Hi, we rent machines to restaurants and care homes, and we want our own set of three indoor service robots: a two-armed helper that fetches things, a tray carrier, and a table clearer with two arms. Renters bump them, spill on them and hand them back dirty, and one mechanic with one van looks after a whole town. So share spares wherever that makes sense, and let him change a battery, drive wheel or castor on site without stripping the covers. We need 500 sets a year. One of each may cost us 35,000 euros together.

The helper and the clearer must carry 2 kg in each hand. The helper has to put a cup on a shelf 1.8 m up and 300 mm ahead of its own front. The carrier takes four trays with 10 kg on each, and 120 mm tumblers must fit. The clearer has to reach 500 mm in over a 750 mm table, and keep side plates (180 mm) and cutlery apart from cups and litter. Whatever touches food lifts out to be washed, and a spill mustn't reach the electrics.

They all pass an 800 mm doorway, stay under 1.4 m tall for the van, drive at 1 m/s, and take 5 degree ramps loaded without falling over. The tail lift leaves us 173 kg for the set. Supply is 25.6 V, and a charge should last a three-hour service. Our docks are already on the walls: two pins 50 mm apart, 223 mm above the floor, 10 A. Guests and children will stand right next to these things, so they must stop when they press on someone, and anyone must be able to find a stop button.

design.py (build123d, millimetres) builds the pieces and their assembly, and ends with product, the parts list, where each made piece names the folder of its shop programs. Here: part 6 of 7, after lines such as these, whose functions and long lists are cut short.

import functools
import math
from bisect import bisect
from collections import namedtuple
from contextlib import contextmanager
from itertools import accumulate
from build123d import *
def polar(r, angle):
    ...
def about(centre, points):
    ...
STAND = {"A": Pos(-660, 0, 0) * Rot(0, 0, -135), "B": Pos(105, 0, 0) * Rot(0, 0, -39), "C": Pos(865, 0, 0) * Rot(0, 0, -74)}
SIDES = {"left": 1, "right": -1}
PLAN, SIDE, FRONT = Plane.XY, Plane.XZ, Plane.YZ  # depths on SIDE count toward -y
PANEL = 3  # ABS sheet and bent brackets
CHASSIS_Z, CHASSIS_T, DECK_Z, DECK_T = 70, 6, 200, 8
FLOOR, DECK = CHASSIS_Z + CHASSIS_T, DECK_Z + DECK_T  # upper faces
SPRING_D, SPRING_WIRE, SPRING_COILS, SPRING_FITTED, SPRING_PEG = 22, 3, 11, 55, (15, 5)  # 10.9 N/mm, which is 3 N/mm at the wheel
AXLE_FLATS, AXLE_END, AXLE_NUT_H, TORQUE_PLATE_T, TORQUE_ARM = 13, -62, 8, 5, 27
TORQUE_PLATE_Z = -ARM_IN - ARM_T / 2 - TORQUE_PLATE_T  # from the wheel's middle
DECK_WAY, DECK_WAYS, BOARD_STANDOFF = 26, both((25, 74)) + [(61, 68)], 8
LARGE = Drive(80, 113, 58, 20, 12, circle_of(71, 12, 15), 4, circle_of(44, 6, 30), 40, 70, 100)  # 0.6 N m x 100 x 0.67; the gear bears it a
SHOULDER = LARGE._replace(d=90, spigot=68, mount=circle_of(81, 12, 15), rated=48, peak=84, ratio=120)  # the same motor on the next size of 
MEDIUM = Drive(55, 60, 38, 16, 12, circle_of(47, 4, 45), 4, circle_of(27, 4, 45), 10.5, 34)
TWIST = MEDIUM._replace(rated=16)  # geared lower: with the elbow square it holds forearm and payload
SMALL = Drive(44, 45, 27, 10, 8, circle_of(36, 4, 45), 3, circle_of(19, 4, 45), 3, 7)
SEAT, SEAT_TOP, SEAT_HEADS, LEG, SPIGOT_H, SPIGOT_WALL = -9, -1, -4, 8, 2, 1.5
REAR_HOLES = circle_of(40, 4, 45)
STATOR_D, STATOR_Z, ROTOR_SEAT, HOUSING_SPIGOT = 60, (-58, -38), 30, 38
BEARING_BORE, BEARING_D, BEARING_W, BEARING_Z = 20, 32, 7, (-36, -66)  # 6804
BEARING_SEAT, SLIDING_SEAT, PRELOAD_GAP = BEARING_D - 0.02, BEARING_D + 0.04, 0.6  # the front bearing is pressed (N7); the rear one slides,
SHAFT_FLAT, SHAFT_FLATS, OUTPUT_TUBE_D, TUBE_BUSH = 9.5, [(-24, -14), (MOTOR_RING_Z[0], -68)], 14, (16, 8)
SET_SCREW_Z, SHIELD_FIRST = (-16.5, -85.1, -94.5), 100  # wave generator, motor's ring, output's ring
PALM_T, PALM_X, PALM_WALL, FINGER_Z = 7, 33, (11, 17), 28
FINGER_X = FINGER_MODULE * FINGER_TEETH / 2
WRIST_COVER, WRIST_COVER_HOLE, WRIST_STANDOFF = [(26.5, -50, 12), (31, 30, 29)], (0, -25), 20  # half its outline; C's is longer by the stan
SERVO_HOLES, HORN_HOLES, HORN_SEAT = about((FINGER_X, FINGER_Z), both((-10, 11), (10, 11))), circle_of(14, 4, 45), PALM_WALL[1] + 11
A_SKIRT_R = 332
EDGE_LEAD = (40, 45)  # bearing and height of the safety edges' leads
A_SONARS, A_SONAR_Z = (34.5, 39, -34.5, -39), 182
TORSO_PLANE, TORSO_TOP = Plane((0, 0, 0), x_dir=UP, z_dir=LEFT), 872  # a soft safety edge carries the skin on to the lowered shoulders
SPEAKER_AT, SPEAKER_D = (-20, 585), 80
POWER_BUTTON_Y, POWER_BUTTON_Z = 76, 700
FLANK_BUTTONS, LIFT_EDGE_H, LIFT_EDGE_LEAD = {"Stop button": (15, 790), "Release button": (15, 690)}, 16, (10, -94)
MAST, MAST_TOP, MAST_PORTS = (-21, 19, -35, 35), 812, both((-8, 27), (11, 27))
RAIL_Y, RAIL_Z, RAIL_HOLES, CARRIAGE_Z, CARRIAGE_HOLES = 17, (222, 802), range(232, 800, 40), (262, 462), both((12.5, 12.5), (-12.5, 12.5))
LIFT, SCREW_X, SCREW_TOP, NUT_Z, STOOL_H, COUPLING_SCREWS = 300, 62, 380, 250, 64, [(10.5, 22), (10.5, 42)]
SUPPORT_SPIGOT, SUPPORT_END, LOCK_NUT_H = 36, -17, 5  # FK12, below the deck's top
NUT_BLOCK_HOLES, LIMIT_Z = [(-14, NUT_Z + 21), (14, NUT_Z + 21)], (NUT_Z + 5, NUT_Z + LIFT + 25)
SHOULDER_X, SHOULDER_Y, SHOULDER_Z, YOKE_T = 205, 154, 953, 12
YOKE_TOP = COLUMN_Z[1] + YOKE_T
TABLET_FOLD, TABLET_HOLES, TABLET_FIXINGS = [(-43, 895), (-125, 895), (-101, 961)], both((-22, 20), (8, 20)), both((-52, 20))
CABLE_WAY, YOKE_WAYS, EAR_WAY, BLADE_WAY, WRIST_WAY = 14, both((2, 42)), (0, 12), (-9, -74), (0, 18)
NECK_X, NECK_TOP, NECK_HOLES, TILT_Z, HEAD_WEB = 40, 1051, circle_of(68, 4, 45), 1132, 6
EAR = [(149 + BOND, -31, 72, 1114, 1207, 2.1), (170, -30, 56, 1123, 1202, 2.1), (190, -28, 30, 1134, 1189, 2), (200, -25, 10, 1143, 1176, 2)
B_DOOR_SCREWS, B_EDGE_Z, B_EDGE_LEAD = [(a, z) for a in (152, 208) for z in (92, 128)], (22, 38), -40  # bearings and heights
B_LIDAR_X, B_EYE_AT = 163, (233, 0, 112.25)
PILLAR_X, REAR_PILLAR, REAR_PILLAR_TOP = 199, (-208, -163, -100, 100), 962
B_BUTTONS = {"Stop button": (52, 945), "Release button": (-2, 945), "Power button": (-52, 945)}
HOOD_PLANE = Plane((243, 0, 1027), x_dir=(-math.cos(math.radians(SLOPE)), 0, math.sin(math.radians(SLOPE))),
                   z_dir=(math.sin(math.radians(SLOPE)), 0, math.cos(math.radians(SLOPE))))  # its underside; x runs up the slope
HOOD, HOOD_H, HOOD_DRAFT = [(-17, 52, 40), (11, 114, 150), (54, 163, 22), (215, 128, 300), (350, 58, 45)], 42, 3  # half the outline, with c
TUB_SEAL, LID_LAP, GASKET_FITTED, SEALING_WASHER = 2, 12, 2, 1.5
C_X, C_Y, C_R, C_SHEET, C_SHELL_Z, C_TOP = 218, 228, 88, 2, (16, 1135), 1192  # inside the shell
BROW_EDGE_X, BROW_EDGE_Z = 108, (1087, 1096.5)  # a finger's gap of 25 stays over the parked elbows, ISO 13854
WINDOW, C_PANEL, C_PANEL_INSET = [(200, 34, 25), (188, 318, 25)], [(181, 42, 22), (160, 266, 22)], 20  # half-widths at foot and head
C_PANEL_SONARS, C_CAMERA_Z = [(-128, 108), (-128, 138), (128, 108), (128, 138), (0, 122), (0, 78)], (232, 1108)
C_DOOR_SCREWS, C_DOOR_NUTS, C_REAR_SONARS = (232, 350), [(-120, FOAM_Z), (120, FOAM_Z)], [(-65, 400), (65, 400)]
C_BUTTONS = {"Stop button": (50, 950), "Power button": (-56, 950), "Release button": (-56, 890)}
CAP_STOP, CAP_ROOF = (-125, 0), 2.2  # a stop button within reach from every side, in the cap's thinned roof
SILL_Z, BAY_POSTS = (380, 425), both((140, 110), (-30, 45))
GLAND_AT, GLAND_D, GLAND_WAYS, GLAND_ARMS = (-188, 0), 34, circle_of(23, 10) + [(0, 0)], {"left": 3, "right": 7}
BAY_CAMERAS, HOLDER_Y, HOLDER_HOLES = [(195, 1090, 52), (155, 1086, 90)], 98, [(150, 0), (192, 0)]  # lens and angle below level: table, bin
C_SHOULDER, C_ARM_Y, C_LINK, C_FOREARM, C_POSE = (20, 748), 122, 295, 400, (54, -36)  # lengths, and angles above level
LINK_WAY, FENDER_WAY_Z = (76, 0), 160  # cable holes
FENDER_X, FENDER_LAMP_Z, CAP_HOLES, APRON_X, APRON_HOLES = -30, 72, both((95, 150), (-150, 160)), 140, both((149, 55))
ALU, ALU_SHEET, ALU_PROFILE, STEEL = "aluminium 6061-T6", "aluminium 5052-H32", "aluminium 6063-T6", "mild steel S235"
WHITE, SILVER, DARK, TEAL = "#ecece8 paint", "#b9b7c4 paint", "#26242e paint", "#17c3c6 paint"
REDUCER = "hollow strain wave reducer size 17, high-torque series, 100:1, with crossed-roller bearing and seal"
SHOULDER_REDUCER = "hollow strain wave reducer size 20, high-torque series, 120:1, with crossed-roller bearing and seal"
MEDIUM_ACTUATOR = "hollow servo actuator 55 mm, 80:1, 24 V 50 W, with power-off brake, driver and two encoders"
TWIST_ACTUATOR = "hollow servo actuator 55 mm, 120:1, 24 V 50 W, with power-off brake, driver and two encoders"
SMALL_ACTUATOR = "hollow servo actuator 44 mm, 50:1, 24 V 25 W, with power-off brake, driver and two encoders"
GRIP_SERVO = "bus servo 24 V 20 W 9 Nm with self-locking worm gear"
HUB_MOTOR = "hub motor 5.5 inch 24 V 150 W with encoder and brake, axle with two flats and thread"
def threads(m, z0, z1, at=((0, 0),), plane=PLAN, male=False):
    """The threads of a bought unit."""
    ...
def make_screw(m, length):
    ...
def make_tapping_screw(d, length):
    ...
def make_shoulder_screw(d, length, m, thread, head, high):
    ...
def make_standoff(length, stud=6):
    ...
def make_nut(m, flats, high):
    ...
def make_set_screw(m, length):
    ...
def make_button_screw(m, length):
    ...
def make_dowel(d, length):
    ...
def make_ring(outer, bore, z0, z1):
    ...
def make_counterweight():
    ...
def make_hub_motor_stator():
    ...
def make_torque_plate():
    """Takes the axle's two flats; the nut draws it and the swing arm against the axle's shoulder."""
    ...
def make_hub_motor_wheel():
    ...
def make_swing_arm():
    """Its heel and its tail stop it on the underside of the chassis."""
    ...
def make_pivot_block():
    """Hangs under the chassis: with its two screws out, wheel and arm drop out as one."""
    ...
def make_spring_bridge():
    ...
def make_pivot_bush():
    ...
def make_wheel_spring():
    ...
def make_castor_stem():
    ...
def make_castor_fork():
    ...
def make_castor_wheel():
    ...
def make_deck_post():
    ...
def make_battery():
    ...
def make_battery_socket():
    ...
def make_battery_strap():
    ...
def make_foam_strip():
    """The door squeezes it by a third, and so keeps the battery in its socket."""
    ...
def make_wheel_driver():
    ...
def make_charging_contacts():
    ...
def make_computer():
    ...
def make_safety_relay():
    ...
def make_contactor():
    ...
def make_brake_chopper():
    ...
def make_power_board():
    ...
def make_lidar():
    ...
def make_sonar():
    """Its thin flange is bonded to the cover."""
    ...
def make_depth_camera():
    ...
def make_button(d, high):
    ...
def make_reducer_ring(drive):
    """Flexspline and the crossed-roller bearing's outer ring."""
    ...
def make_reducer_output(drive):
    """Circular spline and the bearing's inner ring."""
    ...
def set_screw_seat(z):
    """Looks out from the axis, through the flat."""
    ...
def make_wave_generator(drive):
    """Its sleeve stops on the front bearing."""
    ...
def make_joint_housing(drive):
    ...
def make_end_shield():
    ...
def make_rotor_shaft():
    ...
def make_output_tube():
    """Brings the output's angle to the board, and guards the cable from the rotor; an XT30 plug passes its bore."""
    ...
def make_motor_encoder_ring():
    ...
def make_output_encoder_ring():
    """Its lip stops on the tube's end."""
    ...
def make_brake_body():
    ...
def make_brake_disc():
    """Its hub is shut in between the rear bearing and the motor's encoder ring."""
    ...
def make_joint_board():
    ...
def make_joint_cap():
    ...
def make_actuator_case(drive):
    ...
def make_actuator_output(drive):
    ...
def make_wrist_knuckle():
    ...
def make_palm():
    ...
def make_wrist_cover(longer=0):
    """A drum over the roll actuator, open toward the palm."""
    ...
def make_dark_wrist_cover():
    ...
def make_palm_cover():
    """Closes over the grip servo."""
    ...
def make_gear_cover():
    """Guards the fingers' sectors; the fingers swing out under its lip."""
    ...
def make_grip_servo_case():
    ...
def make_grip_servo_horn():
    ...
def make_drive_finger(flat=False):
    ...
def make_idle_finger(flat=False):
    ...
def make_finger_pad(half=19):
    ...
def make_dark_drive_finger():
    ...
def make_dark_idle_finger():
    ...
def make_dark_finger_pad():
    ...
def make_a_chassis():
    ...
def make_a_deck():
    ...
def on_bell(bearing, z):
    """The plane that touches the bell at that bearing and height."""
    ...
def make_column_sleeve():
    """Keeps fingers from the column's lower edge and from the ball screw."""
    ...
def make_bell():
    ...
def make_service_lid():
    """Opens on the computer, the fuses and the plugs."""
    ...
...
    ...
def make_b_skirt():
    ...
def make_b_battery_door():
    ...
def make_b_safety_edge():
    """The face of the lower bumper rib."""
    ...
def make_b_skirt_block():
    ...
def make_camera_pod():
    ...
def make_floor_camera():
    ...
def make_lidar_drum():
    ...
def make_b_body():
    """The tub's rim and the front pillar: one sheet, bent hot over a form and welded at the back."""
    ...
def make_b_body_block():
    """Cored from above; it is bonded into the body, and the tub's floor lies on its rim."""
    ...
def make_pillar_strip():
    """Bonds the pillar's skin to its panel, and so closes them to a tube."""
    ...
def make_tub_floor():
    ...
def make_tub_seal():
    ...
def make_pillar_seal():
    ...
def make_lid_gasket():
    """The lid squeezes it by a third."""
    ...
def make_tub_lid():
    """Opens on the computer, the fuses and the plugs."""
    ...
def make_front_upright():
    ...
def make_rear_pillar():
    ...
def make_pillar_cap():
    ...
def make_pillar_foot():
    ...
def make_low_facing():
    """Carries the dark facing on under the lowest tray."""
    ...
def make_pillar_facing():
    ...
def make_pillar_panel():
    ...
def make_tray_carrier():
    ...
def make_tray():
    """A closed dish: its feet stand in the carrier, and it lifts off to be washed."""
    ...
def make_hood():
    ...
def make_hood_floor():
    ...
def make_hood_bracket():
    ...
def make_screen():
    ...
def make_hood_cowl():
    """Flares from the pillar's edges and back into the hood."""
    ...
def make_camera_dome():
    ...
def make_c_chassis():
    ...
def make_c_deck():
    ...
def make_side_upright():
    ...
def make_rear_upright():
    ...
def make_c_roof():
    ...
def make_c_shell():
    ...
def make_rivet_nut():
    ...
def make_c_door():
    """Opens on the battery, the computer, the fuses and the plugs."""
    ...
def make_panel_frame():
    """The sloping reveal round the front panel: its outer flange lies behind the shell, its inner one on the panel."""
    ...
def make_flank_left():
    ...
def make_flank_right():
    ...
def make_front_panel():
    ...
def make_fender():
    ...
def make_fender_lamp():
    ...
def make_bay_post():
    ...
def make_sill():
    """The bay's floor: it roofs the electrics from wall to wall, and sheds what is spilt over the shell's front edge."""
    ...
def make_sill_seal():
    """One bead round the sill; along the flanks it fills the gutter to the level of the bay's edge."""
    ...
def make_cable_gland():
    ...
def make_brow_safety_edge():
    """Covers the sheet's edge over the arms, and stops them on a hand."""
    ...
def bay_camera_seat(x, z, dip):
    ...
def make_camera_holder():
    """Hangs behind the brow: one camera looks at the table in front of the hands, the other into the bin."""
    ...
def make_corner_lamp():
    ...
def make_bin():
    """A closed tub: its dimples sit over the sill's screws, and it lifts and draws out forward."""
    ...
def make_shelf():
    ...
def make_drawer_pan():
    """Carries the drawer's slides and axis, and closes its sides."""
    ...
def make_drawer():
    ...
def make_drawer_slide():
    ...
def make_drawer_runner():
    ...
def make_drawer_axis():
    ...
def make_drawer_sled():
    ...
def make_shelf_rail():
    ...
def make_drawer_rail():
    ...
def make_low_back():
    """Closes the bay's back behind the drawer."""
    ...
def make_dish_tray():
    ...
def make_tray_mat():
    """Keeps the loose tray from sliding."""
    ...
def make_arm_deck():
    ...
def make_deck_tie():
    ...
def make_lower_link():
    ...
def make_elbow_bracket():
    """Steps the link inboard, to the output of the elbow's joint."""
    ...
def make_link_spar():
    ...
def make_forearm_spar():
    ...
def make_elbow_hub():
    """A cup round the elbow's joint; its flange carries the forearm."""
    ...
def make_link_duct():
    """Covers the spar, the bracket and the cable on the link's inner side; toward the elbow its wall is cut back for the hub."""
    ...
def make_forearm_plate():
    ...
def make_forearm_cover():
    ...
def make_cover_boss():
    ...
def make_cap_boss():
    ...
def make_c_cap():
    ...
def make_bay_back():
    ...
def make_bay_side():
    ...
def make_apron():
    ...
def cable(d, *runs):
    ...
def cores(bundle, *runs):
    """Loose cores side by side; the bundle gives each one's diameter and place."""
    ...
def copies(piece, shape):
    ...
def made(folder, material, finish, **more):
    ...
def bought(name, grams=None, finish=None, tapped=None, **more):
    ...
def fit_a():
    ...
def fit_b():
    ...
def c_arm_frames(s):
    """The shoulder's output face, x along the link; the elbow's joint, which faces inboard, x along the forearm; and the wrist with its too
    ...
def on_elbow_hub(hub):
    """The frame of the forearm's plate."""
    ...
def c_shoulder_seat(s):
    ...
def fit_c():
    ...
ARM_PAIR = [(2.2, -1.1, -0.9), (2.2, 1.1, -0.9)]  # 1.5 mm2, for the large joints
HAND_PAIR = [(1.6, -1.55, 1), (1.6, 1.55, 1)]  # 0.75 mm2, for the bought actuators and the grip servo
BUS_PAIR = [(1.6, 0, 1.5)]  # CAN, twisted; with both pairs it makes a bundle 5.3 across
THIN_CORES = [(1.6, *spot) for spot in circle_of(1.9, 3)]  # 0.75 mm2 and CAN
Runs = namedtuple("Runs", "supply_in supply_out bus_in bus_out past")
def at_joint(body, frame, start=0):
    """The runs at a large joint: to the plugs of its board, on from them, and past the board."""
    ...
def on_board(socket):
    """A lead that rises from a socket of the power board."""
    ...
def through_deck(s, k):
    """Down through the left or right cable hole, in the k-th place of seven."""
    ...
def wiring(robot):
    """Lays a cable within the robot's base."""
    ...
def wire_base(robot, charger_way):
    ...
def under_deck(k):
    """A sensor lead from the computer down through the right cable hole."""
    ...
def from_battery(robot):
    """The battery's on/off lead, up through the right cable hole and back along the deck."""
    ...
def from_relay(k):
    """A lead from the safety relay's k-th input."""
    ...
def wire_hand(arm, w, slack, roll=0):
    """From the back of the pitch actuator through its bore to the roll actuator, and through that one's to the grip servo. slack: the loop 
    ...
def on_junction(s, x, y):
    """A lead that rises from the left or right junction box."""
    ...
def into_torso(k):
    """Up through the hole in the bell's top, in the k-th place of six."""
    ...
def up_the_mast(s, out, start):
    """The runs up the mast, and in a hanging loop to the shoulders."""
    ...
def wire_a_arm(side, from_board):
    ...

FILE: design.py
def wire_a():
    f, top, lay = STAND["A"], "A shoulders", wiring("A")
    wire_base("A", [])
    lay(4, *under_deck(0), (120, -48, 175), (235, 48, 172), (250, 55, 148), (252, 45, 105), (262, 24, 92))  # lidar
    lay(3, *under_deck(1), (120, -40, 185), (170, 0, 185))  # sonar bus
    for a in A_SONARS:
        cable(2, ("A base", f, (170, 0, 185)), ("A base", f * on_bell(a, A_SONAR_Z).location, (0, 0, -35), (0, 0, -12)))
    lay(5, *on_board("lift"), (12, 82, 246), *through_deck(1, 3), (36, 62, 125), (SCREW_X, 30, 110))
    lay(3, (SCREW_X, -30, 110), (40, -60, 135), (25, -74, DECK), (27, -58, 211), (27, -30, 214), (24, -14.5, LIMIT_Z[0]), (26, -22, 400), (24, -13, LIMIT_Z[1]))
    for s in (1, -1):
        lay(3, (-70, s * 30, DECK + 40), *into_torso(s), (-70, s * 60, 525), (SPEAKER_AT[0], s * 84, SPEAKER_AT[1]))
        along_skirt = [polar(A_SKIRT_R + out, EDGE_LEAD[0] + a) for out, a in ((-10, 27), (-8, 15), (-9, 3), (-3, 0), (PANEL * (1 + (s > 0)), 0))]
        lay(3, (-35 + s * 30, -160, 220), (-35 + s * 60, -200, 205), (s * 64, -262, 150), (s * 73, -262, 66), *[(s * x, -y, EDGE_LEAD[1]) for x, y in along_skirt])  # safety edges
    lay(3, *from_battery("A"), (-76, -60, 262), *into_torso(0), (-60, 55, 545), (-20, 68, 660), (39, POWER_BUTTON_Y, POWER_BUTTON_Z))  # power button
    lay(4, *from_relay(0), (-108, -66, 270), *into_torso(2), (-72, -45, 560), (-14, -74, 730), tuple(flank_seat("Stop button").offset(-24).origin - Vector(0, 0, 9.5)))
    lay(3, *from_relay(3), (-122, -74, 270), *into_torso(4), (-66, -56, 550), (0, -80, 640), tuple(flank_seat("Release button").offset(-24).origin - Vector(0, 0, 9.5)))
    lay(3, (10, -97, 218), (24, -90, 222), (*DECK_WAYS[1], DECK), (38, -60, 125), (SCREW_X - 8, -30, 100))  # lift encoder
    lay(3, *from_relay(1), (-114, -70, 270), *into_torso(3), (-74, -40, 600), (-30, -70, 815), (*LIFT_EDGE_LEAD, TORSO_TOP - 14), (*LIFT_EDGE_LEAD, TORSO_TOP + PANEL))
    cable(4, ("A base", f, *from_relay(2), (-160, -60, 270)), ("A base", f * rear_stop_seat().location, (0, 0, -60), (0, 0, -30)))
    for s, start in ((1, [*on_board("head"), (6, 66, 236), *through_deck(1, 5)]), (-1, under_deck(2))):  # supply of neck and tablet; USB
        cable(4, *up_the_mast(s, -2.5, start), (top, f, *on_junction(s, -13, -5)[::-1]))
    cable(3, (top, f, *on_junction(1, -4, 10), (-15, 45, 945), (-50, 42, 920), (-60, 46, 900), (-70, 46, 893.5), (-90, 44, 893.5), (-128, 42, 888)))  # tablet: 12 V
    cable(3, (top, f, *on_junction(-1, -4, 10), (-15, -45, 945), (-50, -42, 920), (-60, -46, 900), (-70, -46, 893.5), (-90, -44, 893.5), (-128, -42, 888)))  # tablet: USB
    pan = f * Pos(NECK_X, 0, NECK_TOP - SMALL.length)  # the back of the pan actuator
    cores(THIN_CORES, (top, f, *on_junction(1, -4, -9), (10, 43, 932), (5, 41, 910), (5, 41, 888), (30, 16, 878), (NECK_X, 8, YOKE_TOP)), (top, pan, (0, 15, 0)))
    cores(THIN_CORES, (top, pan, (-15, 0, 0), (-18, 0, -60), (-9, 0, -70), (-1, 0, -60), (-2, 0, 0), (-2, 0, SMALL.length)),
          ("A neck", f, (NECK_X - 2, 0, 1075), (NECK_X, -5, TILT_Z - 22)))
    for s in (1, -1):
        cable(1.8, *up_the_mast(s, 0, [(-66, s * 45, 232), (-58, s * 68, 234), (0, s * 72, 234), *through_deck(s, 1)]),  # coax to the aerial
              (top, f, (14, s * 46, 946), (18, s * 40, 934), (6, s * 44, 912), (5, s * 44, 888), (30, s * 12, 876), (NECK_X, s * 3, YOKE_TOP), (NECK_X + 0.4, s * 2.8, NECK_TOP + 8)),
              ("A head", f, (72, s * 4, 1100), (84, s * 20, 1150), (50, s * 70, 1168), (0, s * 150, 1157), (sum(EAR[-1][1:3]) / 2, s * (EAR[-1][0] - 8), sum(EAR[-1][3:5]) / 2)))
        cable(2, (top, f, *on_junction(-1, 3 * s - 4, -9), (8, s - 43, 932), (5, s - 41, 910), (5, s - 41, 888), (30, s - 10, 878), (NECK_X + 2.3, s, YOKE_TOP),
                  (NECK_X + 2.3, s, NECK_TOP + 8)), ("A head", f, (75, 0, 1105), (92, s * 12, 1140), tuple(eye_seat(s).from_local_coords((0, 0, -22)))))
        cable(2, ("A head", f, tuple(eye_seat(s).from_local_coords((0, 0, -22))), (60, s * 60, 1155), (20, s * 145, 1160), tuple(microphone_seat(s).from_local_coords((0, 0, -8)))))
    wire_a_arm("left", [(4, 76, 244), *through_deck(1, 4)])
    wire_a_arm("right", [(-52, 66, 262), (-52, -62, 260), (2, -72, 244), *through_deck(-1, 3)])


def wire_b():
    f, lay = STAND["B"], wiring("B")
    wire_base("B", [(-216, 98, 232), (-190, 112, 236)])
    lay(4, *under_deck(0), (45, -58, 152), (80, -32, 142), (115, -8, 145), (B_LIDAR_X - 27, 0, 147))  # lidar
    lay(3, *under_deck(1), (45, -62, 145), (110, -50, 122), (205, -40, 92), (B_EYE_AT[0], 0, 105), (B_EYE_AT[0], 0, 123))  # floor camera
    cable(3, ("B base", f, (10, -100, 224), (22, -92, 226), *through_deck(-1, 5), (45, -76, 140), (95, -115, 120), (175, -150, 104), (*polar(248.5, B_EDGE_LEAD), 82),
              (*polar(248.5, B_EDGE_LEAD), 55)), ("B base", f * on_b_skirt(B_EDGE_LEAD, sum(B_EDGE_Z) / 2, -1).location, (0, 0, -10), (0, 0, 0)))  # safety edge
    stop, release, power = [(REAR_PILLAR[0] + 24, y, z - 9.5) for y, z in B_BUTTONS.values()]
    for y, end in ((69, stop), (75, (REAR_PILLAR[1] + 3.5, 0, 325))):  # stop button, tub camera
        start = [*from_relay(0), (-135, -65, 250), (-140, 45, 252)] if y < 72 else [(-130, 45, 228)]
        lay(3, *start, (-152, y, DECK + 28), (-170, y, DECK + 28), (-188, y - 20, 275), (-186, 2 * (75 - y), 320), end)
    for y, start, end in ((-70, from_battery("B"), power), (-74, from_relay(1), release)):
        lay(3, *start, (-145, y, DECK + 28), (-170, y, DECK + 28), (-188, y + 20, 275), end)
    for x, y, start, end in ((19, 63, [*on_board("screen"), (60, 140, 256), (150, 90, 240)], [(42, 50, 14), (52, 20, HOOD_H - 16)]),  # screen: 12 V
                             (19, 57, [(-52, 22, 228), (150, 47, 240)], [(40, 40, 14), (50, 30, HOOD_H - 16)]),  # screen: USB
                             (13, 57, [(-52, 26, 228), (150, 51, 240)], [(8, 48, 14), (HOOD[0][0] + 16.5, 20, 16)]),  # hood camera
                             (13, 63, [(-52, 30, 228), (150, 55, 240)],  # ceiling camera
                              [(30, 68, 12), (165, 66, 12), (240, 20, 14), (278, 2, 15), (285, 0, 4), (290, 0, -35), (345, 0, -60), (368, 0, -46)])):
        cable(3, ("B base", f, *start, (205, y - 4, 240), (238 - x, y - 4, 268), (242 - x, y, 1000)), ("B base", f * HOOD_PLANE.location, (x, y, -12), (x, y, 1), (x, y, 9), *end))


def through_gland(k):
    """Up through the k-th way of the sill's gland."""
    (x, y), = about(GLAND_AT, [GLAND_WAYS[k]])
    return [(x, y, SILL_Z[1] + z) for z in (-40, 40)]


def to_roof(k):
    """Through the gland, up behind the bay's back, and forward over it."""
    y = 2 * GLAND_WAYS[k][1]
    return [*through_gland(k), (-195, y, 670), (-195, y, 1080), (-185, y, 1121), (-165, y, 1126)]


def wire_c_arm(side):
    f, s, arm = STAND["C"], SIDES[side], f"C {side}"
    (lower, hub, w), (x, _) = c_arm_frames(s), LINK_WAY
    shoulder = at_joint("C base", c_shoulder_seat(s))
    elbow = Runs(*[(body, frame, *run[::-1]) for body, frame, *run in at_joint(f"{arm} forearm", hub, 3)])  # fed through its bore
    riser = [(-150, 60, 290), *through_gland(GLAND_ARMS[side]), (-195, s * 8, 718), (-170, s * 15, 745), (-100, s * 66, 745)]
    link = (f"{arm} link", lower, (3, 0, 11), (14, 0, 17), (x - 11, 0, 18), (x, 0, 4), (x + 6, 4, -9), (x + 18, 9, -12), (160, 9, -12), (173, 5, -16), (182, 0, -30),
            (196, 0, -34), (C_LINK - 14, 0, -36), (C_LINK - 3, 0, -31))
    forearm = (f"{arm} forearm", on_elbow_hub(hub), (43, 0, 4.5), (51, 2, 11), (64, 8, 17), (360, 8, 17), (C_FOREARM - 18, 2, 19), (C_FOREARM - 8.5, 0, 10),
               (C_FOREARM - 8.5, 0, 0))
    cores(ARM_PAIR, ("C base", f, *on_board(f"{side} arm"), *riser), shoulder.supply_in)
    cores(ARM_PAIR, shoulder.supply_out, link, elbow.supply_out)
    cores(BUS_PAIR, ("C base", f, *on_board(f"{side} arm bus"), *riser), shoulder.bus_in)
    cores(BUS_PAIR, shoulder.bus_out, link, elbow.bus_out)
    cores(BUS_PAIR, elbow.bus_in, forearm)
    cores(HAND_PAIR, ("C base", f, *on_board(f"{side} hand"), *riser), shoulder.past, link, elbow.past, forearm)
    wire_hand(arm, w, [(0, 0, -9), (0, 9, -9), (0, 20, -13), (0, 29, -4.5), (0, 20, 4), (0, 9, 0)], -90 * s)


def wire_c():
    f, lay = STAND["C"], wiring("C")
    wire_base("C", [(-165, 82, 236)])
    back = C_X - C_PANEL_INSET - 12
    lay(3, *under_deck(0), (110, -35, 170), (145, 0, 160))  # sonar bus
    for y, z in C_PANEL_SONARS:
        lay(2, (145, 0, 160), (back - 18, y, z), (back, y, z))
    for y, z in C_REAR_SONARS:
        lay(2, (-148, y / 2, 228), (-172, y, 260), (-186, y, z - 12), (12 - C_X - C_SHEET, y, z))
    lay(3, (-52, 0, 228), (60, 0, 220), (130, 0, 220), (back - 4, 0, C_CAMERA_Z[0]))  # lower camera
    lay(3, (-148, -8, 228), (-180, -8, 250), *to_roof(0), (60, -100, 1120), (182, -100, 1118), (C_X - 14, -10, C_CAMERA_Z[1]))  # upper camera
    for k, camera in zip((1, 2), BAY_CAMERAS):
        cable(3, ("C base", f, (-148, 8 * k, 228), (-180, 8 * k, 250), *to_roof(k), (60, 122 + 4 * k, 1120), (128, 122 + 4 * k, 1118)),
              ("C base", f * Pos(0, HOLDER_Y, 0) * bay_camera_seat(*camera).location, (30, 0, -7.5), (16, 0, -7.5), (0, 0, -7.5)))
    lay(4, *on_board("lift"), (-20, 76, 270), (-150, 30, 300), *through_gland(10), (-186, -4, 530), (-184, -12, 564), (-170, -14, 572))  # drawer
    lay(3, *from_relay(2), (-166, -66, 264), *to_roof(5), (CAP_STOP[0] - 20, 0, 1136), (*CAP_STOP, C_TOP - 30))  # stop button on the cap
    lay(3, *from_relay(3), (-169, -69, 266), *to_roof(9), (60, -150, 1120), (125, -205, 1108), (125, 2 - C_Y, sum(BROW_EDGE_Z) / 2))  # safety edge
    for button, k, start in (("Stop button", 4, [*from_relay(0), (-160, -60, 260)]), ("Power button", 6, [*from_battery("C"), (-150, -76, 235)]),
                             ("Release button", 8, [*from_relay(1), (-163, -63, 262)])):
        y, z = C_BUTTONS[button]
        lay(3, *start, *through_gland(k), (-184, y / 2, z - 30), (30 - C_X - C_SHEET, y, z))
    for k, (side, s) in enumerate(SIDES.items()):
        corner = C_X - C_R + 52, s * (C_Y - C_R + 52)
        lay(3, *on_board(f"lamp {k + 1}"), (-60, 110, 275), (20, 90, 285), (70, s * 160, 300), (*corner, 380), (*corner, 403))
        lay(3, *on_board(f"lamp {k + 3}"), (-50, 100, 266), (-6, 82, 266), (14, s * 66, 258), *through_deck(s, 3), (10, s * 130, 175),
            *[(FENDER_X, s * (C_Y + y), FENDER_WAY_Z - z) for y, z in ((-15, 0), (7, 0), (12, 10))], (FENDER_X, s * (C_Y + 10), FENDER_LAMP_Z + 11))
        wire_c_arm(side)


if __name__ == "__main__":
    fit_a()
    fit_b()
    fit_c()
    wire_a()
    wire_b()
    wire_c()
    assembly = Compound(children=[
        *copies("Pivot bolt", make_shoulder_screw(10, 20, 8, 13, 16, 7)),  # Pivot bolt
        *copies("Finger bolt", make_shoulder_screw(6, 16, 5, 9.5, 10, 4.5)),  # Finger bolt
        *copies("Standoff 8", make_standoff(BOARD_STANDOFF)),  # Standoff 8
        *copies("Standoff 20", make_standoff(WRIST_STANDOFF)),  # Standoff 20
        *copies("Standoff 55", make_standoff(55)),  # Standoff 55
        *copies("Shield standoff", make_standoff(20, 10)),  # Shield standoff
        *copies("Standoff 60", make_standoff(60)),  # Standoff 60
        *copies("Standoff 70", make_standoff(70)),  # Standoff 70
        *copies("Castor nut", make_nut(10, 17, 8)),  # Castor nut
        *copies("Hood nut", make_nut(5, 8, 4.7)),  # Hood nut
        *copies("Apron nut", make_nut(4, 7, 3.2)),  # Apron nut
        *copies("Button nut", make_nut(22, 26, 4)),  # Button nut
        *copies("Axle nut", make_nut(12, 18, AXLE_NUT_H)),  # Axle nut
        *copies("Hub motor stator", make_hub_motor_stator()),  # Hub motor stator
        *copies("Hub motor wheel", make_hub_motor_wheel()),  # Hub motor wheel
        *copies("Swing arm", make_swing_arm()),  # Swing arm
        *copies("Torque plate", make_torque_plate()),  # Torque plate
        *copies("Pivot block", make_pivot_block()),  # Pivot block
        *copies("Pivot bush", make_pivot_bush()),  # Pivot bush
        *copies("Pivot washer", make_ring(16, 8.4, 0, 1.6)),  # Pivot washer
        *copies("Spring bridge", make_spring_bridge()),  # Spring bridge
        *copies("Spring peg", make_ring(SPRING_PEG[0], 5.3, 0, SPRING_PEG[1])),  # Spring peg
        *copies("Wheel spring", make_wheel_spring()),  # Wheel spring
        *copies("A wheel spring", make_wheel_spring()),  # A wheel spring
        *copies("C wheel spring", make_wheel_spring()),  # C wheel spring
        *copies("Counterweight", make_counterweight()),  # Counterweight
        *copies("Castor stem", make_castor_stem()),  # Castor stem
        *copies("Castor fork", make_castor_fork()),  # Castor fork
        *copies("Castor wheel", make_castor_wheel()),  # Castor wheel
        *copies("Deck post", make_deck_post()),  # Deck post
        *copies("Battery", make_battery()),  # Battery
        *copies("Battery socket", make_battery_socket()),  # Battery socket
        *copies("Battery strap", make_battery_strap()),  # Battery strap
        *copies("Foam strip", make_foam_strip()),  # Foam strip
        *copies("Deck sleeve", make_ring(DECK_WAY - 0.1, DECK_WAY - 2, 0, DECK_T)),  # Deck sleeve
        *copies("Wheel driver", make_wheel_driver()),  # Wheel driver
        *copies("Charging contacts", make_charging_contacts()),  # Charging contacts
        *copies("Computer", make_computer()),  # Computer
        *copies("Safety relay", make_safety_relay()),  # Safety relay
        *copies("Contactor", make_contactor()),  # Contactor
        *copies("Brake chopper", make_brake_chopper()),  # Brake chopper
        *copies("Power board", make_power_board()),  # Power board
        *copies("Lidar", make_lidar()),  # Lidar
        *copies("Sonar", make_sonar()),  # Sonar
        *copies("Depth camera", make_depth_camera()),  # Depth camera
        *copies("Stop button", make_button(38, 22)),  # Stop button
        *copies("Power button", make_button(28, 14)),  # Power button
        *copies("Release button", make_button(28, 14)),  # Release button
        *copies("Reducer ring", make_reducer_ring(LARGE)),  # Reducer ring
        *copies("Reducer output", make_reducer_output(LARGE)),  # Reducer output
        *copies("Wave generator", make_wave_generator(LARGE)),  # Wave generator
        *copies("Shoulder reducer ring", make_reducer_ring(SHOULDER)),  # Shoulder reducer ring
        *copies("Shoulder reducer output", make_reducer_output(SHOULDER)),  # Shoulder reducer output
        *copies("Shoulder wave generator", make_wave_generator(SHOULDER)),  # Shoulder wave generator
        *copies("Motor stator", make_ring(STATOR_D - 0.05, 37, *STATOR_Z)),  # Motor stator
        *copies("Motor rotor", make_ring(36, ROTOR_SEAT + 0.05, -56, -40)),  # Motor rotor
        *copies("Bearing inner ring", make_ring(23.8, BEARING_BORE, 0, BEARING_W)),  # Bearing inner ring
        *copies("Bearing outer ring", make_ring(BEARING_D, 23.9, 0, BEARING_W)),  # Bearing outer ring
        *copies("Wave washer", make_ring(BEARING_D - 0.2, 27, -PRELOAD_GAP, 0.15)),  # Wave washer
        *copies("Tube bush", make_ring(TUBE_BUSH[0] + 0.06, OUTPUT_TUBE_D + 0.04, 0, TUBE_BUSH[1])),  # Tube bush
        *copies("Motor encoder ring", make_motor_encoder_ring()),  # Motor encoder ring
        *copies("Output encoder ring", make_output_encoder_ring()),  # Output encoder ring
        *copies("Joint housing", make_joint_housing(LARGE)),  # Joint housing
        *copies("Dark joint housing", make_joint_housing(LARGE)),  # Dark joint housing
        *copies("Shoulder joint housing", make_joint_housing(SHOULDER)),  # Shoulder joint housing
        *copies("Dark shoulder joint housing", make_joint_housing(SHOULDER)),  # Dark shoulder joint housing
        *copies("End shield", make_end_shield()),  # End shield
        *copies("Rotor shaft", make_rotor_shaft()),  # Rotor shaft
        *copies("Output tube", make_output_tube()),  # Output tube
        *copies("Brake body", make_brake_body()),  # Brake body
        *copies("Brake disc", make_brake_disc()),  # Brake disc
        *copies("Joint board", make_joint_board()),  # Joint board
        *copies("Joint cap", make_joint_cap()),  # Joint cap
        *copies("Dark joint cap", make_joint_cap()),  # Dark joint cap
        *copies("Medium actuator case", make_actuator_case(MEDIUM)),  # Medium actuator case
        *copies("Twist actuator case", make_actuator_case(TWIST)),  # Twist actuator case
        *copies("Small actuator case", make_actuator_case(SMALL)),  # Small actuator case
        *copies("Medium actuator output", make_actuator_output(MEDIUM)),  # Medium actuator output
        *copies("Twist actuator output", make_actuator_output(TWIST)),  # Twist actuator output
        *copies("Small actuator output", make_actuator_output(SMALL)),  # Small actuator output
        *copies("Wrist knuckle", make_wrist_knuckle()),  # Wrist knuckle
        *copies("Dark wrist knuckle", make_wrist_knuckle()),  # Dark wrist knuckle
        *copies("Palm", make_palm()),  # Palm
        *copies("Dark palm", make_palm()),  # Dark palm
        *copies("Grip servo case", make_grip_servo_case()),  # Grip servo case
        *copies("Grip servo horn", make_grip_servo_horn()),  # Grip servo horn
        *copies("Drive finger", make_drive_finger()),  # Drive finger
        *copies("Dark drive finger", make_dark_drive_finger()),  # Dark drive finger
        *copies("Idle finger", make_idle_finger()),  # Idle finger
        *copies("Dark idle finger", make_dark_idle_finger()),  # Dark idle finger
        *copies("Finger pad", make_finger_pad()),  # Finger pad
        *copies("Dark finger pad", make_dark_finger_pad()),  # Dark finger pad
        *copies("Gear cover", make_gear_cover()),  # Gear cover
        *copies("Dark gear cover", make_gear_cover()),  # Dark gear cover
        *copies("Palm cover", make_palm_cover()),  # Palm cover
        *copies("Dark palm cover", make_palm_cover()),  # Dark palm cover
        *copies("Wrist cover", make_wrist_cover()),  # Wrist cover
        *copies("Dark wrist cover", make_dark_wrist_cover()),  # Dark wrist cover
        *copies("A chassis", make_a_chassis()),  # A chassis
        *copies("A deck", make_a_deck()),  # A deck
        *copies("Bell", make_bell()),  # Bell
        *copies("Service lid", make_service_lid()),  # Service lid
        *copies("A battery door", make_a_battery_door()),  # A battery door
        *copies("Well nut", make_well_nut()),  # Well nut
        *copies("Bell block", make_bell_block()),  # Bell block
        *copies("Vent", make_vent()),  # Vent
        *copies("A skirt", make_a_skirt()),  # A skirt
        *copies("A skirt block", make_a_skirt_block()),  # A skirt block
        *copies("A bumper", make_a_bumper()),  # A bumper
        *copies("Front safety edge", make_front_safety_edge()),  # Front safety edge

        *copies("Rear safety edge", make_rear_safety_edge()),  # Rear safety edge
        *copies("Slot wall", make_slot_wall()),  # Slot wall
        *copies("Slot roof", make_slot_roof()),  # Slot roof
        *copies("Torso left", make_torso_left()),  # Torso left
        *copies("Torso right", make_torso_right()),  # Torso right
        *copies("Torso liner", make_torso_liner()),  # Torso liner
        *copies("Torso lid", make_torso_lid()),  # Torso lid
        *copies("Lift safety edge", make_lift_safety_edge()),  # Lift safety edge
        *copies("Speaker", make_speaker()),  # Speaker
        *copies("Mast", make_mast()),  # Mast
        *copies("Lift rail", make_lift_rail()),  # Lift rail
        *copies("Lift carriage", make_lift_carriage()),  # Lift carriage
        *copies("Limit switch", make_limit_switch()),  # Limit switch
        *copies("Motor stool", make_motor_stool()),  # Motor stool
        *copies("Lift motor", make_lift_motor()),  # Lift motor
        *copies("Lift motor shaft", make_lift_motor_shaft()),  # Lift motor shaft
        *copies("Lift coupling", make_lift_coupling()),  # Lift coupling
        *copies("Screw support", make_screw_support()),  # Screw support
        *copies("Lock nut", make_nut(12, 19, LOCK_NUT_H)),  # Lock nut
        *copies("Ball screw", make_ball_screw()),  # Ball screw
        *copies("Stop washer", make_ring(24, 6.4, 0, 3)),  # Stop washer
        *copies("Ball nut", make_ball_nut()),  # Ball nut
        *copies("Nut block", make_nut_block()),  # Nut block
        *copies("Nut shim", make_nut_shim()),  # Nut shim
        *copies("Column", make_column()),  # Column
        *copies("Column sleeve", make_column_sleeve()),  # Column sleeve
        *copies("Yoke plate", make_yoke_plate()),  # Yoke plate
        *copies("Junction box", make_junction_box()),  # Junction box
        *copies("Cable bush", make_ring(CABLE_WAY - 0.1, CABLE_WAY - 2, 0, LEG)),  # Cable bush
        *copies("Yoke bush", make_ring(CABLE_WAY - 0.1, CABLE_WAY - 2, 0, YOKE_T)),  # Yoke bush
        *copies("Pilot bush", make_ring(SMALL.pilot - 0.1, SMALL.bore, -4, 0)),  # Pilot bush
        *copies("Shoulder mount left", make_shoulder_mount_left()),  # Shoulder mount left
        *copies("Shoulder mount right", make_shoulder_mount_right()),  # Shoulder mount right
        *copies("Pod wall", make_pod_wall()),  # Pod wall
        *copies("Pod right", make_pod_right()),  # Pod right
        *copies("Pod left", make_pod_left()),  # Pod left
        *copies("Shoulder ring", make_shoulder_ring()),  # Shoulder ring
        *copies("Chest cover", make_chest_cover()),  # Chest cover
        *copies("Tablet bracket", make_tablet_bracket()),  # Tablet bracket
        *copies("Tablet", make_tablet()),  # Tablet
        *copies("Neck post", make_neck_post()),  # Neck post
        *copies("Neck bracket", make_neck_bracket()),  # Neck bracket
        *copies("Head shell", make_head_shell()),  # Head shell
        *copies("Head plate", make_head_plate()),  # Head plate
        *copies("Head back", make_head_back()),  # Head back
        *copies("Eye camera", make_eye_camera()),  # Eye camera
        *copies("Ear ring right", make_ear_ring_right()),  # Ear ring right
        *copies("Ear ring left", make_ear_ring_left()),  # Ear ring left
        *copies("Ear right", make_ear_right()),  # Ear right
        *copies("Ear left", make_ear_left()),  # Ear left
        *copies("Microphone", make_microphone()),  # Microphone
        *copies("Aerial", make_aerial()),  # Aerial
        *copies("Aerial base", make_aerial_base()),  # Aerial base
        *copies("Shoulder hub", make_shoulder_hub()),  # Shoulder hub
        *copies("Shoulder knuckle left", make_shoulder_knuckle_left()),  # Shoulder knuckle left
        *copies("Shoulder knuckle right", make_shoulder_knuckle_right()),  # Shoulder knuckle right
        *copies("Knuckle hood left", make_knuckle_hood_left()),  # Knuckle hood left
        *copies("Knuckle hood right", make_knuckle_hood_right()),  # Knuckle hood right
        *copies("Arm hanger", make_arm_hanger()),  # Arm hanger
        *copies("Arm hanger right", make_arm_hanger_right()),  # Arm hanger right
        *copies("Hanger cap", make_hanger_cap()),  # Hanger cap
        *copies("Hanger cap right", make_hanger_cap_right()),  # Hanger cap right
        *copies("Twist plate", make_twist_plate()),  # Twist plate
        *copies("Upper arm tube", make_upper_arm_tube()),  # Upper arm tube
        *copies("Upper arm shell", make_upper_arm_shell()),  # Upper arm shell
        *copies("Forearm tube", make_forearm_tube()),  # Forearm tube
        *copies("Forearm shell", make_forearm_shell()),  # Forearm shell
        *copies("Elbow ear", make_elbow_ear()),  # Elbow ear
        *copies("Elbow saddle", make_elbow_saddle()),  # Elbow saddle
        *copies("Elbow blade left", make_elbow_blade_left()),  # Elbow blade left
        *copies("Elbow blade right", make_elbow_blade_right()),  # Elbow blade right
        *copies("Forearm cuff left", make_forearm_cuff_left()),  # Forearm cuff left
        *copies("Forearm cuff right", make_forearm_cuff_right()),  # Forearm cuff right
        *copies("Wrist ear", make_wrist_ear()),  # Wrist ear
        *copies("Wrist cap", make_wrist_cap()),  # Wrist cap
        *copies("B chassis", make_b_chassis()),  # B chassis
        *copies("B deck", make_b_deck()),  # B deck
        *copies("B skirt", make_b_skirt()),  # B skirt
        *copies("B battery door", make_b_battery_door()),  # B battery door
        *copies("B safety edge", make_b_safety_edge()),  # B safety edge
        *copies("B skirt block", make_b_skirt_block()),  # B skirt block
        *copies("Camera pod", make_camera_pod()),  # Camera pod
        *copies("Floor camera", make_floor_camera()),  # Floor camera
        *copies("Lidar drum", make_lidar_drum()),  # Lidar drum
        *copies("B body", make_b_body()),  # B body
        *copies("B body block", make_b_body_block()),  # B body block
        *copies("Pillar strip", make_pillar_strip()),  # Pillar strip
        *copies("Tub floor", make_tub_floor()),  # Tub floor
        *copies("Tub seal", make_tub_seal()),  # Tub seal
        *copies("Pillar seal", make_pillar_seal()),  # Pillar seal
        *copies("Lid gasket", make_lid_gasket()),  # Lid gasket
        *copies("Tub lid", make_tub_lid()),  # Tub lid
        *copies("Sealing washer M3", make_ring(8, 3.1, 0, SEALING_WASHER)),  # Sealing washer M3
        *copies("Front upright", make_front_upright()),  # Front upright
        *copies("Rear pillar", make_rear_pillar()),  # Rear pillar
        *copies("Pillar cap", make_pillar_cap()),  # Pillar cap
        *copies("Pillar foot", make_pillar_foot()),  # Pillar foot
        *copies("Pillar facing", make_pillar_facing()),  # Pillar facing
        *copies("Low facing", make_low_facing()),  # Low facing
        *copies("Pillar panel", make_pillar_panel()),  # Pillar panel
        *copies("Tray carrier", make_tray_carrier()),  # Tray carrier
        *copies("Tray", make_tray()),  # Tray
        *copies("Hood", make_hood()),  # Hood
        *copies("Hood floor", make_hood_floor()),  # Hood floor
        *copies("Hood bracket", make_hood_bracket()),  # Hood bracket
        *copies("Screen", make_screen()),  # Screen
        *copies("Hood cowl", make_hood_cowl()),  # Hood cowl
        *copies("Camera dome", make_camera_dome()),  # Camera dome
        *copies("C chassis", make_c_chassis()),  # C chassis
        *copies("C deck", make_c_deck()),  # C deck
        *copies("Side upright", make_side_upright()),  # Side upright
        *copies("Rear upright", make_rear_upright()),  # Rear upright
        *copies("C roof", make_c_roof()),  # C roof
        *copies("C shell", make_c_shell()),  # C shell
        *copies("C door", make_c_door()),  # C door
        *copies("Rivet nut", make_rivet_nut()),  # Rivet nut
        *copies("Panel frame", make_panel_frame()),  # Panel frame
        *copies("Flank left", make_flank_left()),  # Flank left
        *copies("Flank right", make_flank_right()),  # Flank right
        *copies("Front panel", make_front_panel()),  # Front panel
        *copies("Fender", make_fender()),  # Fender
        *copies("Fender lamp", make_fender_lamp()),  # Fender lamp
        *copies("Bay post", make_bay_post()),  # Bay post
        *copies("Sill", make_sill()),  # Sill
        *copies("Sill seal", make_sill_seal()),  # Sill seal
        *copies("Cable gland", make_cable_gland()),  # Cable gland
        *copies("Brow safety edge", make_brow_safety_edge()),  # Brow safety edge
        *copies("Corner lamp", make_corner_lamp()),  # Corner lamp
        *copies("Bin", make_bin()),  # Bin
        *copies("Sealing washer M6", make_ring(14, 6.1, 0, SEALING_WASHER)),  # Sealing washer M6
        *copies("Shelf", make_shelf()),  # Shelf
        *copies("Shelf rail", make_shelf_rail()),  # Shelf rail
        *copies("Drawer pan", make_drawer_pan()),  # Drawer pan
        *copies("Drawer", make_drawer()),  # Drawer
        *copies("Drawer rail", make_drawer_rail()),  # Drawer rail
        *copies("Drawer slide", make_drawer_slide()),  # Drawer slide
        *copies("Drawer runner", make_drawer_runner()),  # Drawer runner
        *copies("Drawer axis", make_drawer_axis()),  # Drawer axis
        *copies("Drawer sled", make_drawer_sled()),  # Drawer sled
        *copies("Dish tray", make_dish_tray()),  # Dish tray
        *copies("Tray mat", make_tray_mat()),  # Tray mat
        *copies("Arm deck", make_arm_deck()),  # Arm deck
        *copies("Deck tie", make_deck_tie()),  # Deck tie
        *copies("Lower link", make_lower_link()),  # Lower link
        *copies("Elbow bracket", make_elbow_bracket()),  # Elbow bracket
        *copies("Link spar", make_link_spar()),  # Link spar
        *copies("Link duct", make_link_duct()),  # Link duct
        *copies("Elbow hub", make_elbow_hub()),  # Elbow hub
        *copies("Forearm plate", make_forearm_plate()),  # Forearm plate
        *copies("Forearm spar", make_forearm_spar()),  # Forearm spar
        *copies("Forearm cover", make_forearm_cover()),  # Forearm cover
        *copies("Cover boss", make_cover_boss()),  # Cover boss
        *copies("Cap boss", make_cap_boss()),  # Cap boss
        *copies("C cap", make_c_cap()),  # C cap
        *copies("Bay back", make_bay_back()),  # Bay back
        *copies("Low back", make_low_back()),  # Low back
        *copies("Bay side", make_bay_side()),  # Bay side
        *copies("Apron", make_apron()),  # Apron
        *copies("Camera holder", make_camera_holder()),  # Camera holder
        *copies("Screw M3x6", make_screw(3, 6)),  # Screw M3x6
        *copies("Screw M3x8", make_screw(3, 8)),  # Screw M3x8
        *copies("Screw M3x10", make_screw(3, 10)),  # Screw M3x10
        *copies("Screw M3x12", make_screw(3, 12)),  # Screw M3x12
        *copies("Screw M3x16", make_screw(3, 16)),  # Screw M3x16
        *copies("Screw M3x20", make_screw(3, 20)),  # Screw M3x20
        *copies("Screw M3x30", make_screw(3, 30)),  # Screw M3x30
        *copies("Screw M4x8", make_screw(4, 8)),  # Screw M4x8
        *copies("Screw M4x10", make_screw(4, 10)),  # Screw M4x10
        *copies("Screw M4x12", make_screw(4, 12)),  # Screw M4x12
        *copies("Screw M4x16", make_screw(4, 16)),  # Screw M4x16
        *copies("Screw M4x20", make_screw(4, 20)),  # Screw M4x20
        *copies("Screw M5x10", make_screw(5, 10)),  # Screw M5x10
        *copies("Screw M5x12", make_screw(5, 12)),  # Screw M5x12
        *copies("Screw M5x16", make_screw(5, 16)),  # Screw M5x16
        *copies("Screw M5x20", make_screw(5, 20)),  # Screw M5x20
        *copies("Screw M5x80", make_screw(5, 80)),  # Screw M5x80
        *copies("Screw M6x10", make_screw(6, 10)),  # Screw M6x10
        *copies("Screw M6x12", make_screw(6, 12)),  # Screw M6x12
        *copies("Screw M6x16", make_screw(6, 16)),  # Screw M6x16
        *copies("Screw M6x20", make_screw(6, 20)),  # Screw M6x20
        *copies("Screw M6x25", make_screw(6, 25)),  # Screw M6x25
        *copies("Screw M6x35", make_screw(6, 35)),  # Screw M6x35
        *copies("Button screw M5x12", make_button_screw(5, 12)),  # Button screw M5x12
        *copies("Button screw M6x16", make_button_screw(6, 16)),  # Button screw M6x16
        *copies("Set screw M3x4", make_set_screw(3, 4)),  # Set screw M3x4
        *copies("Dowel 4x16", make_dowel(4, 16)),  # Dowel 4x16
        *copies("Dowel 5x16", make_dowel(5, 16)),  # Dowel 5x16
        *copies("Tapping screw 2.9x9.5", make_tapping_screw(2.9, 9.5)),  # Tapping screw 2.9x9.5
        *copies("Tapping screw 2.9x13", make_tapping_screw(2.9, 13)),  # Tapping screw 2.9x13
        *copies("Tapping screw 4.2x13", make_tapping_screw(4.2, 13)),  # Tapping screw 4.2x13
        *copies("Tapping screw 4.2x19", make_tapping_screw(4.2, 19)),  # Tapping screw 4.2x19
        *copies("Tapping screw 4.2x38", make_tapping_screw(4.2, 38)),  # Tapping screw 4.2x38
    ])
    product = {
        "name": "Service robot line-up",
        "yearly": 500,
        "pieces": {
            "Pivot bolt": bought("shoulder screw ISO 7379 10x20 M8", 26, "blackened steel", threads(8, -20, -33, male=True)),
            "Finger bolt": bought("shoulder screw ISO 7379 6x16 M5", 7, "blackened steel", threads(5, -16, -25.5, male=True)),
            "Standoff 8": bought("hexagon standoff M3x8, male-female", 1.8, "brass", threads(3, 0, -6, male=True) + threads(3, 8, 3)),
            "Standoff 20": bought("hexagon standoff M3x20, male-female", 4, "brass", threads(3, 0, -6, male=True) + threads(3, WRIST_STANDOFF, WRIST_STANDOFF - 8)),
            "Standoff 55": bought("hexagon standoff M3x55, male-female", 12, "brass", threads(3, 0, -6, male=True) + threads(3, 55, 47)),
            "Shield standoff": bought("hexagon standoff M3x20 with 10 mm stud", 4, "zinc steel", threads(3, 0, -10, male=True) + threads(3, 20, 12)),
            "Standoff 60": bought("hexagon standoff M3x60, male-female", 13, "brass", threads(3, 0, -6, male=True) + threads(3, 60, 52)),
            "Standoff 70": bought("hexagon standoff M3x70, male-female", 15, "brass", threads(3, 0, -6, male=True) + threads(3, 70, 62)),
            "Castor nut": bought("hexagon weld nut DIN 929 M10", 10, "steel", threads(10, 0, 8), material=STEEL),
            "Hood nut": bought("ISO4032 M5"),
            "Apron nut": bought("ISO4032 M4"),
            "Button nut": bought("panel nut M22x1", 5, "black plastic", threads(22, 0, 4)),
            "Axle nut": bought("all-metal lock nut M12x1, low form", 11, "zinc steel", threads(12, 0, AXLE_NUT_H)),
            "Hub motor stator": bought(HUB_MOTOR, 1300, "steel", threads(12, AXLE_END, TORQUE_PLATE_Z + 1, male=True)),
            "Hub motor wheel": bought(HUB_MOTOR, 1400, "black rubber"),
            "Swing arm": made("swing_arm", ALU, "aluminium"),
            "Torque plate": made("torque_plate", STEEL, "blackened steel"),
            "Pivot block": made("pivot_block", ALU, "aluminium"),
            "Pivot bush": bought("flanged polymer bush 10x12x17", 1, "dark grey plastic"),
            "Pivot washer": bought("ISO7089 M8"),
            "Spring bridge": made("spring_bridge", STEEL, "black paint"),
            "Spring peg": bought("aluminium spacer 15x5.3x5", 2, "aluminium"),
            "Wheel spring": made("wheel_spring", "spring steel", "blackened steel"),
            "A wheel spring": made("a_wheel_spring", "spring steel", "blackened steel"),
            "C wheel spring": made("c_wheel_spring", "spring steel", "blackened steel"),
            "Counterweight": made("counterweight", STEEL, "black paint"),
            "Castor stem": bought("twin-wheel swivel castor 65 mm, M10x15 stem, 50 kg", 60, "zinc steel", threads(10, CHASSIS_Z, CHASSIS_Z + 15, male=True)),
            "Castor fork": bought("twin-wheel swivel castor 65 mm, M10x15 stem, 50 kg", 70, "black plastic"),
            "Castor wheel": bought("twin-wheel swivel castor 65 mm, M10x15 stem, 50 kg", 70, "black rubber"),
            "Deck post": made("deck_post", ALU, "aluminium"),
            "Battery": bought("LiFePO4 slide-in battery pack 25.6 V 25 Ah with BMS protection 80 A (125 A peak), 80 A fuse, thermistor and on/off input", 5600, "#1c8fc0 plastic"),
            "Battery socket": bought("floating blind-mate battery socket 100 A with guide pins and signal contacts", 60, "black plastic"),
            "Battery strap": made("battery_strap", ALU_SHEET, "aluminium"),
            "Foam strip": bought("self-adhesive EPDM foam strip 20x9, 120 long", 4, "black rubber", material="EPDM foam"),
            "Deck sleeve": bought("rubber cable grommet sleeve 26x24x8", 0.7, "black rubber"),
            "Wheel driver": bought("two-channel hub motor servo driver 24 V 2 x 15 A, CAN, with encoder outputs and brake release input", 420, "black paint"),
            "Charging contacts": bought("two-pole docking contact block 30 V 10 A", 90, "black plastic"),
            "Computer": bought("navigation computer 24 V 20 W with fan, IMU, two CAN ports, USB and Wi-Fi", 450, "dark grey paint"),
            "Safety relay": bought("programmable two-channel safety relay 24 V 2 W with contact-edge, encoder and contactor feedback inputs, off-delay and USB", 190, "yellow plastic"),
            "Contactor": bought("DC contactor 100 A with mirror contact, coil 24 V 3 W with suppressor", 190, "black plastic"),
            "Brake chopper": bought("shunt regulator for 24 V drives, set to 30.5 V, 15 A peak, with 2 ohm dump resistor and thermal cut-out", 110, "aluminium"),
            "Power board": made("power_board", "FR4", "green plastic"),
            "Lidar": bought("scanning lidar 905 nm 25 m, USB 5 V 2 W", 190, "black plastic"),
            "Sonar": bought("ultrasonic sensor 16 mm, 5 V 0.1 W", 6, "black plastic"),
            "Depth camera": bought("depth camera module, USB 5 V 2 W", 45, "black plastic"),
            "Stop button": bought("emergency stop button 22 mm, two NC contacts", 45, "red plastic", threads(22, 0, -14, male=True)),
            "Power button": bought("latching push button switch 22 mm, 24 V", 30, "white plastic", threads(22, 0, -14, male=True)),
            "Release button": bought("hold-to-run push button switch 22 mm, two NO contacts, 24 V", 30, "black plastic", threads(22, 0, -14, male=True)),
            "Reducer ring": bought(REDUCER, 270, "steel"),
            "Reducer output": bought(REDUCER, 230, "steel", threads(4, 0, -10, LARGE.output)),
            "Wave generator": bought(REDUCER, 60, "steel", threads(3, 14, SHAFT_FLAT, plane=set_screw_seat(SET_SCREW_Z[0]))),
            "Shoulder reducer ring": bought(SHOULDER_REDUCER, 360, "steel"),
            "Shoulder reducer output": bought(SHOULDER_REDUCER, 330, "steel", threads(4, 0, -10, SHOULDER.output)),
            "Shoulder wave generator": bought(SHOULDER_REDUCER, 90, "steel", threads(3, 14, SHAFT_FLAT, plane=set_screw_seat(SET_SCREW_Z[0]))),
            "Motor stator": bought("frameless servo motor 60 mm 24 V 80 W 0.6 Nm", 165, "copper"),
            "Motor rotor": bought("frameless servo motor 60 mm 24 V 80 W 0.6 Nm", 35, "blackened steel"),
            "Bearing inner ring": bought("BEARING 6804"),
            "Bearing outer ring": bought("BEARING 6804"),
            "Wave washer": bought("bearing preload wave washer 31.8x27x0.25, free height 1.6", 0.9, "blackened steel", material="spring steel", flexible=True),
            "Tube bush": bought("polymer sleeve bush 14x16x8", 0.6, "dark grey plastic"),
            "Motor encoder ring": bought("nonius magnet ring, 32 and 31 pole pairs, on steel hub 34x20", 20, "blackened steel", threads(3, 17, 10, plane=set_screw_seat(SET_SCREW_Z[1]))),
            "Output encoder ring": bought("nonius magnet ring, 32 and 31 pole pairs, on steel hub 34x14", 28, "blackened steel", threads(3, 17, 7, plane=set_screw_seat(SET_SCREW_Z[2]))),
            "Joint housing": made("joint_housing", ALU, WHITE),
            "Dark joint housing": made("joint_housing", ALU, DARK),
            "Shoulder joint housing": made("shoulder_joint_housing", ALU, WHITE),
            "Dark shoulder joint housing": made("shoulder_joint_housing", ALU, DARK),
            "End shield": made("end_shield", ALU, "aluminium"),
            "Rotor shaft": made("rotor_shaft", "steel C45", "steel"),
            "Output tube": made("output_tube", ALU, "aluminium"),
            "Brake body": bought("spring-applied power-off brake 24 V 5 W 0.8 Nm", 115, "blackened steel"),
            "Brake disc": bought("spring-applied power-off brake 24 V 5 W 0.8 Nm", 15, "steel"),
            "Joint board": made("joint_board", "FR4", "green plastic"),
            "Joint cap": made("joint_cap", "ABS", "#ecece8 plastic"),
            "Dark joint cap": made("joint_cap", "ABS", "#26242e plastic"),
            "Medium actuator case": bought(MEDIUM_ACTUATOR, 340, "black paint", threads(3, SEAT, SEAT - 7, MEDIUM.mount) + threads(3, -MEDIUM.length, 7 - MEDIUM.length, REAR_HOLES)),
            "Twist actuator case": bought(TWIST_ACTUATOR, 340, "black paint", threads(3, SEAT, SEAT - 7, TWIST.mount)),
            "Small actuator case": bought(SMALL_ACTUATOR, 180, "dark grey paint", threads(3, SEAT, SEAT - 7, SMALL.mount)),
            "Medium actuator output": bought(MEDIUM_ACTUATOR, 60, "steel", threads(4, 0, -10, MEDIUM.output)),
            "Twist actuator output": bought(TWIST_ACTUATOR, 60, "steel", threads(4, 0, -10, TWIST.output)),
            "Small actuator output": bought(SMALL_ACTUATOR, 30, "steel", threads(3, 0, -10, SMALL.output)),
            "Wrist knuckle": made("wrist_knuckle", ALU, WHITE),
            "Dark wrist knuckle": made("wrist_knuckle", ALU, DARK),
            "Palm": made("palm", ALU, WHITE),
            "Dark palm": made("palm", ALU, DARK),
            "Grip servo case": bought(GRIP_SERVO, 140, "black plastic", threads(3, PALM_WALL[0], PALM_WALL[0] - 7, SERVO_HOLES, SIDE)),
            "Grip servo horn": bought(GRIP_SERVO, 10, "aluminium", threads(3, PALM_WALL[1] + 0.3, PALM_WALL[0] + 0.1, about((FINGER_X, FINGER_Z), HORN_HOLES), SIDE)),
            "Drive finger": made("drive_finger", "PA12", "white plastic"),
            "Dark drive finger": made("dark_drive_finger", "PA12", "black plastic"),
            "Idle finger": made("idle_finger", "PA12", "white plastic"),
            "Dark idle finger": made("dark_idle_finger", "PA12", "black plastic"),
            "Finger pad": made("finger_pad", "rubber NBR", "black rubber"),
            "Dark finger pad": made("dark_finger_pad", "rubber NBR", "black rubber"),
            "Gear cover": made("gear_cover", "ABS", WHITE),
            "Dark gear cover": made("gear_cover", "ABS", DARK),
            "Palm cover": made("palm_cover", "ABS", WHITE),
            "Dark palm cover": made("palm_cover", "ABS", DARK),
            "Wrist cover": made("wrist_cover", "ABS", WHITE),
            "Dark wrist cover": made("dark_wrist_cover", "ABS", DARK),
            "A chassis": made("a_chassis", STEEL, "black paint"),
            "A deck": made("a_deck", STEEL, "black paint"),
            "Bell": made("bell", "ABS", WHITE),
            "Service lid": made("service_lid", "ABS", WHITE),
            "A battery door": made("a_battery_door", "ABS", WHITE),
            "Well nut": bought("rubber well nut M4 with brass insert", 1.2, "black rubber", threads(4, -6, -13), material="rubber"),
            "Bell block": made("bell_block", "ABS", "white plastic"),
            "Vent": made("vent", "ABS", "#b9b9b6 paint"),
            "A skirt": made("a_skirt", "ABS", "#d3d2d8 paint"),
            "A skirt block": made("a_skirt_block", "ABS", "black plastic"),
            "A bumper": made("a_bumper", "ABS", "#3a3a3e plastic"),
            "Front safety edge": bought("self-adhesive safety contact edge 16x16, 530 long", 110, "#dcdc7a plastic"),
            "Rear safety edge": bought("self-adhesive safety contact edge 16x22, 530 long", 140, "black rubber"),
            "Slot wall": made("slot_wall", "ABS", "#48464c plastic"),
            "Slot roof": made("slot_roof", "ABS", "black plastic"),
            "Torso left": made("torso_left", "ABS", WHITE),
            "Torso right": made("torso_right", "ABS", WHITE),
            "Torso liner": made("torso_liner", "ABS", "#cfcdd6 paint"),
            "Torso lid": made("torso_lid", "ABS", WHITE),
            "Lift safety edge": bought("self-adhesive safety contact edge 12x16, 350 long", 45, "#ecece8 plastic"),
            "Speaker": bought("round speaker 80 mm with grille, 4 ohm 3 W", 120, "#c9c9c5 plastic"),
            "Mast": made("mast", ALU_PROFILE, "aluminium"),
            "Lift rail": bought("linear guide MGN15H, rail 580 with two carriages", 610, "steel"),
            "Lift carriage": bought("linear guide MGN15H, rail 580 with two carriages", 92, "steel", threads(3, MAST[0] - 16, MAST[0] - 12, CARRIAGE_HOLES, FRONT)),
            "Limit switch": bought("flat inductive limit switch, 4 mm range, 24 V 0.2 W", 15, "black plastic"),
            "Motor stool": made("motor_stool", ALU, "aluminium"),
            "Lift motor": bought("servo motor 60 flange 24 V 200 W 0.64 Nm with driver, encoder and brake", 1250, "black paint"),
            "Lift motor shaft": bought("servo motor 60 flange 24 V 200 W 0.64 Nm with driver, encoder and brake", 250, "steel"),
            "Lift coupling": bought("flexible disc shaft coupling 30x35 with clamping hubs, bores 14 and 10", 50, "aluminium", threads(3, -0.75, -9, COUPLING_SCREWS, SIDE)),
            "Screw support": bought("ball screw support FK12 with paired angular-contact bearings", 250, "blackened steel"),
            "Lock nut": bought("self-locking bearing lock nut M12x1", 8, "blackened steel", threads(12, 0, LOCK_NUT_H)),
            "Ball screw": bought("ball screw SFU1605 x 418 with flange nut and machined ends", 600, "steel", threads(6, SCREW_TOP, SCREW_TOP - 12) + threads(12, -22, -14, male=True)),
            "Stop washer": bought("thick washer 24x6.4x3", 10, "zinc steel"),
            "Ball nut": bought("ball screw SFU1605 x 418 with flange nut and machined ends", 190, "steel"),
            "Nut block": made("nut_block", ALU, "aluminium"),
            "Nut shim": made("nut_shim", "stainless steel 304", "steel"),
            "Column": made("column", ALU_PROFILE, "#77747e paint"),
            "Column sleeve": made("column_sleeve", "ABS", "#77747e paint"),
            "Yoke plate": made("yoke_plate", ALU, WHITE),
            "Junction box": bought("harness splitter 5 A for neck and tablet, with USB hub and keyed sockets for 24 V, 12 V and CAN", 30, "black plastic"),
            "Cable bush": bought("rubber cable grommet sleeve 14x12x8", 0.4, "black rubber"),
            "Yoke bush": bought("rubber cable grommet sleeve 14x12x12", 0.6, "black rubber"),
            "Pilot bush": bought("rubber cable grommet sleeve 10x8x4", 0.15, "black rubber"),
            "Shoulder mount left": made("shoulder_mount_left", ALU, "black paint"),
            "Shoulder mount right": made("shoulder_mount_right", ALU, "black paint"),
            "Pod wall": made("pod_wall", "ABS", WHITE),
            "Pod right": made("pod_right", "ABS", WHITE),
            "Pod left": made("pod_left", "ABS", WHITE),
            "Shoulder ring": made("shoulder_ring", "ABS", TEAL),
            "Chest cover": made("chest_cover", "ABS", WHITE),
            "Tablet bracket": made("tablet_bracket", ALU_SHEET, "#77747e paint"),
            "Tablet": bought("touch display 8 inch 12 V 5 W", 380, "#6d6a72 plastic", threads(4, 0, 7, TABLET_HOLES)),
            "Neck post": made("neck_post", ALU, "#77747e paint"),
            "Neck bracket": made("neck_bracket", ALU, "black paint"),
            "Head shell": made("head_shell", "ABS", WHITE),
            "Head plate": made("head_plate", ALU, "aluminium"),
            "Head back": made("head_back", "ABS", WHITE),
            "Eye camera": bought("wide-angle dome camera 62 mm, USB 5 V 1 W", 55, "#0d1226 plastic"),
            "Ear ring right": made("ear_ring_right", "ABS", TEAL),
            "Ear ring left": made("ear_ring_left", "ABS", TEAL),
            "Ear right": made("ear_right", "ABS", WHITE),
            "Ear left": made("ear_left", "ABS", WHITE),
            "Microphone": bought("microphone module 32 mm with mesh, 5 V 0.1 W", 8, "#66645f plastic"),
            "Aerial": bought("Wi-Fi whip aerial with elbow base", 3, "#dededc plastic"),
            "Aerial base": bought("Wi-Fi whip aerial with elbow base", 8, "black plastic"),
            "Shoulder hub": made("shoulder_hub", ALU, WHITE),
            "Shoulder knuckle left": made("shoulder_knuckle_left", ALU, WHITE),
            "Shoulder knuckle right": made("shoulder_knuckle_right", ALU, WHITE),
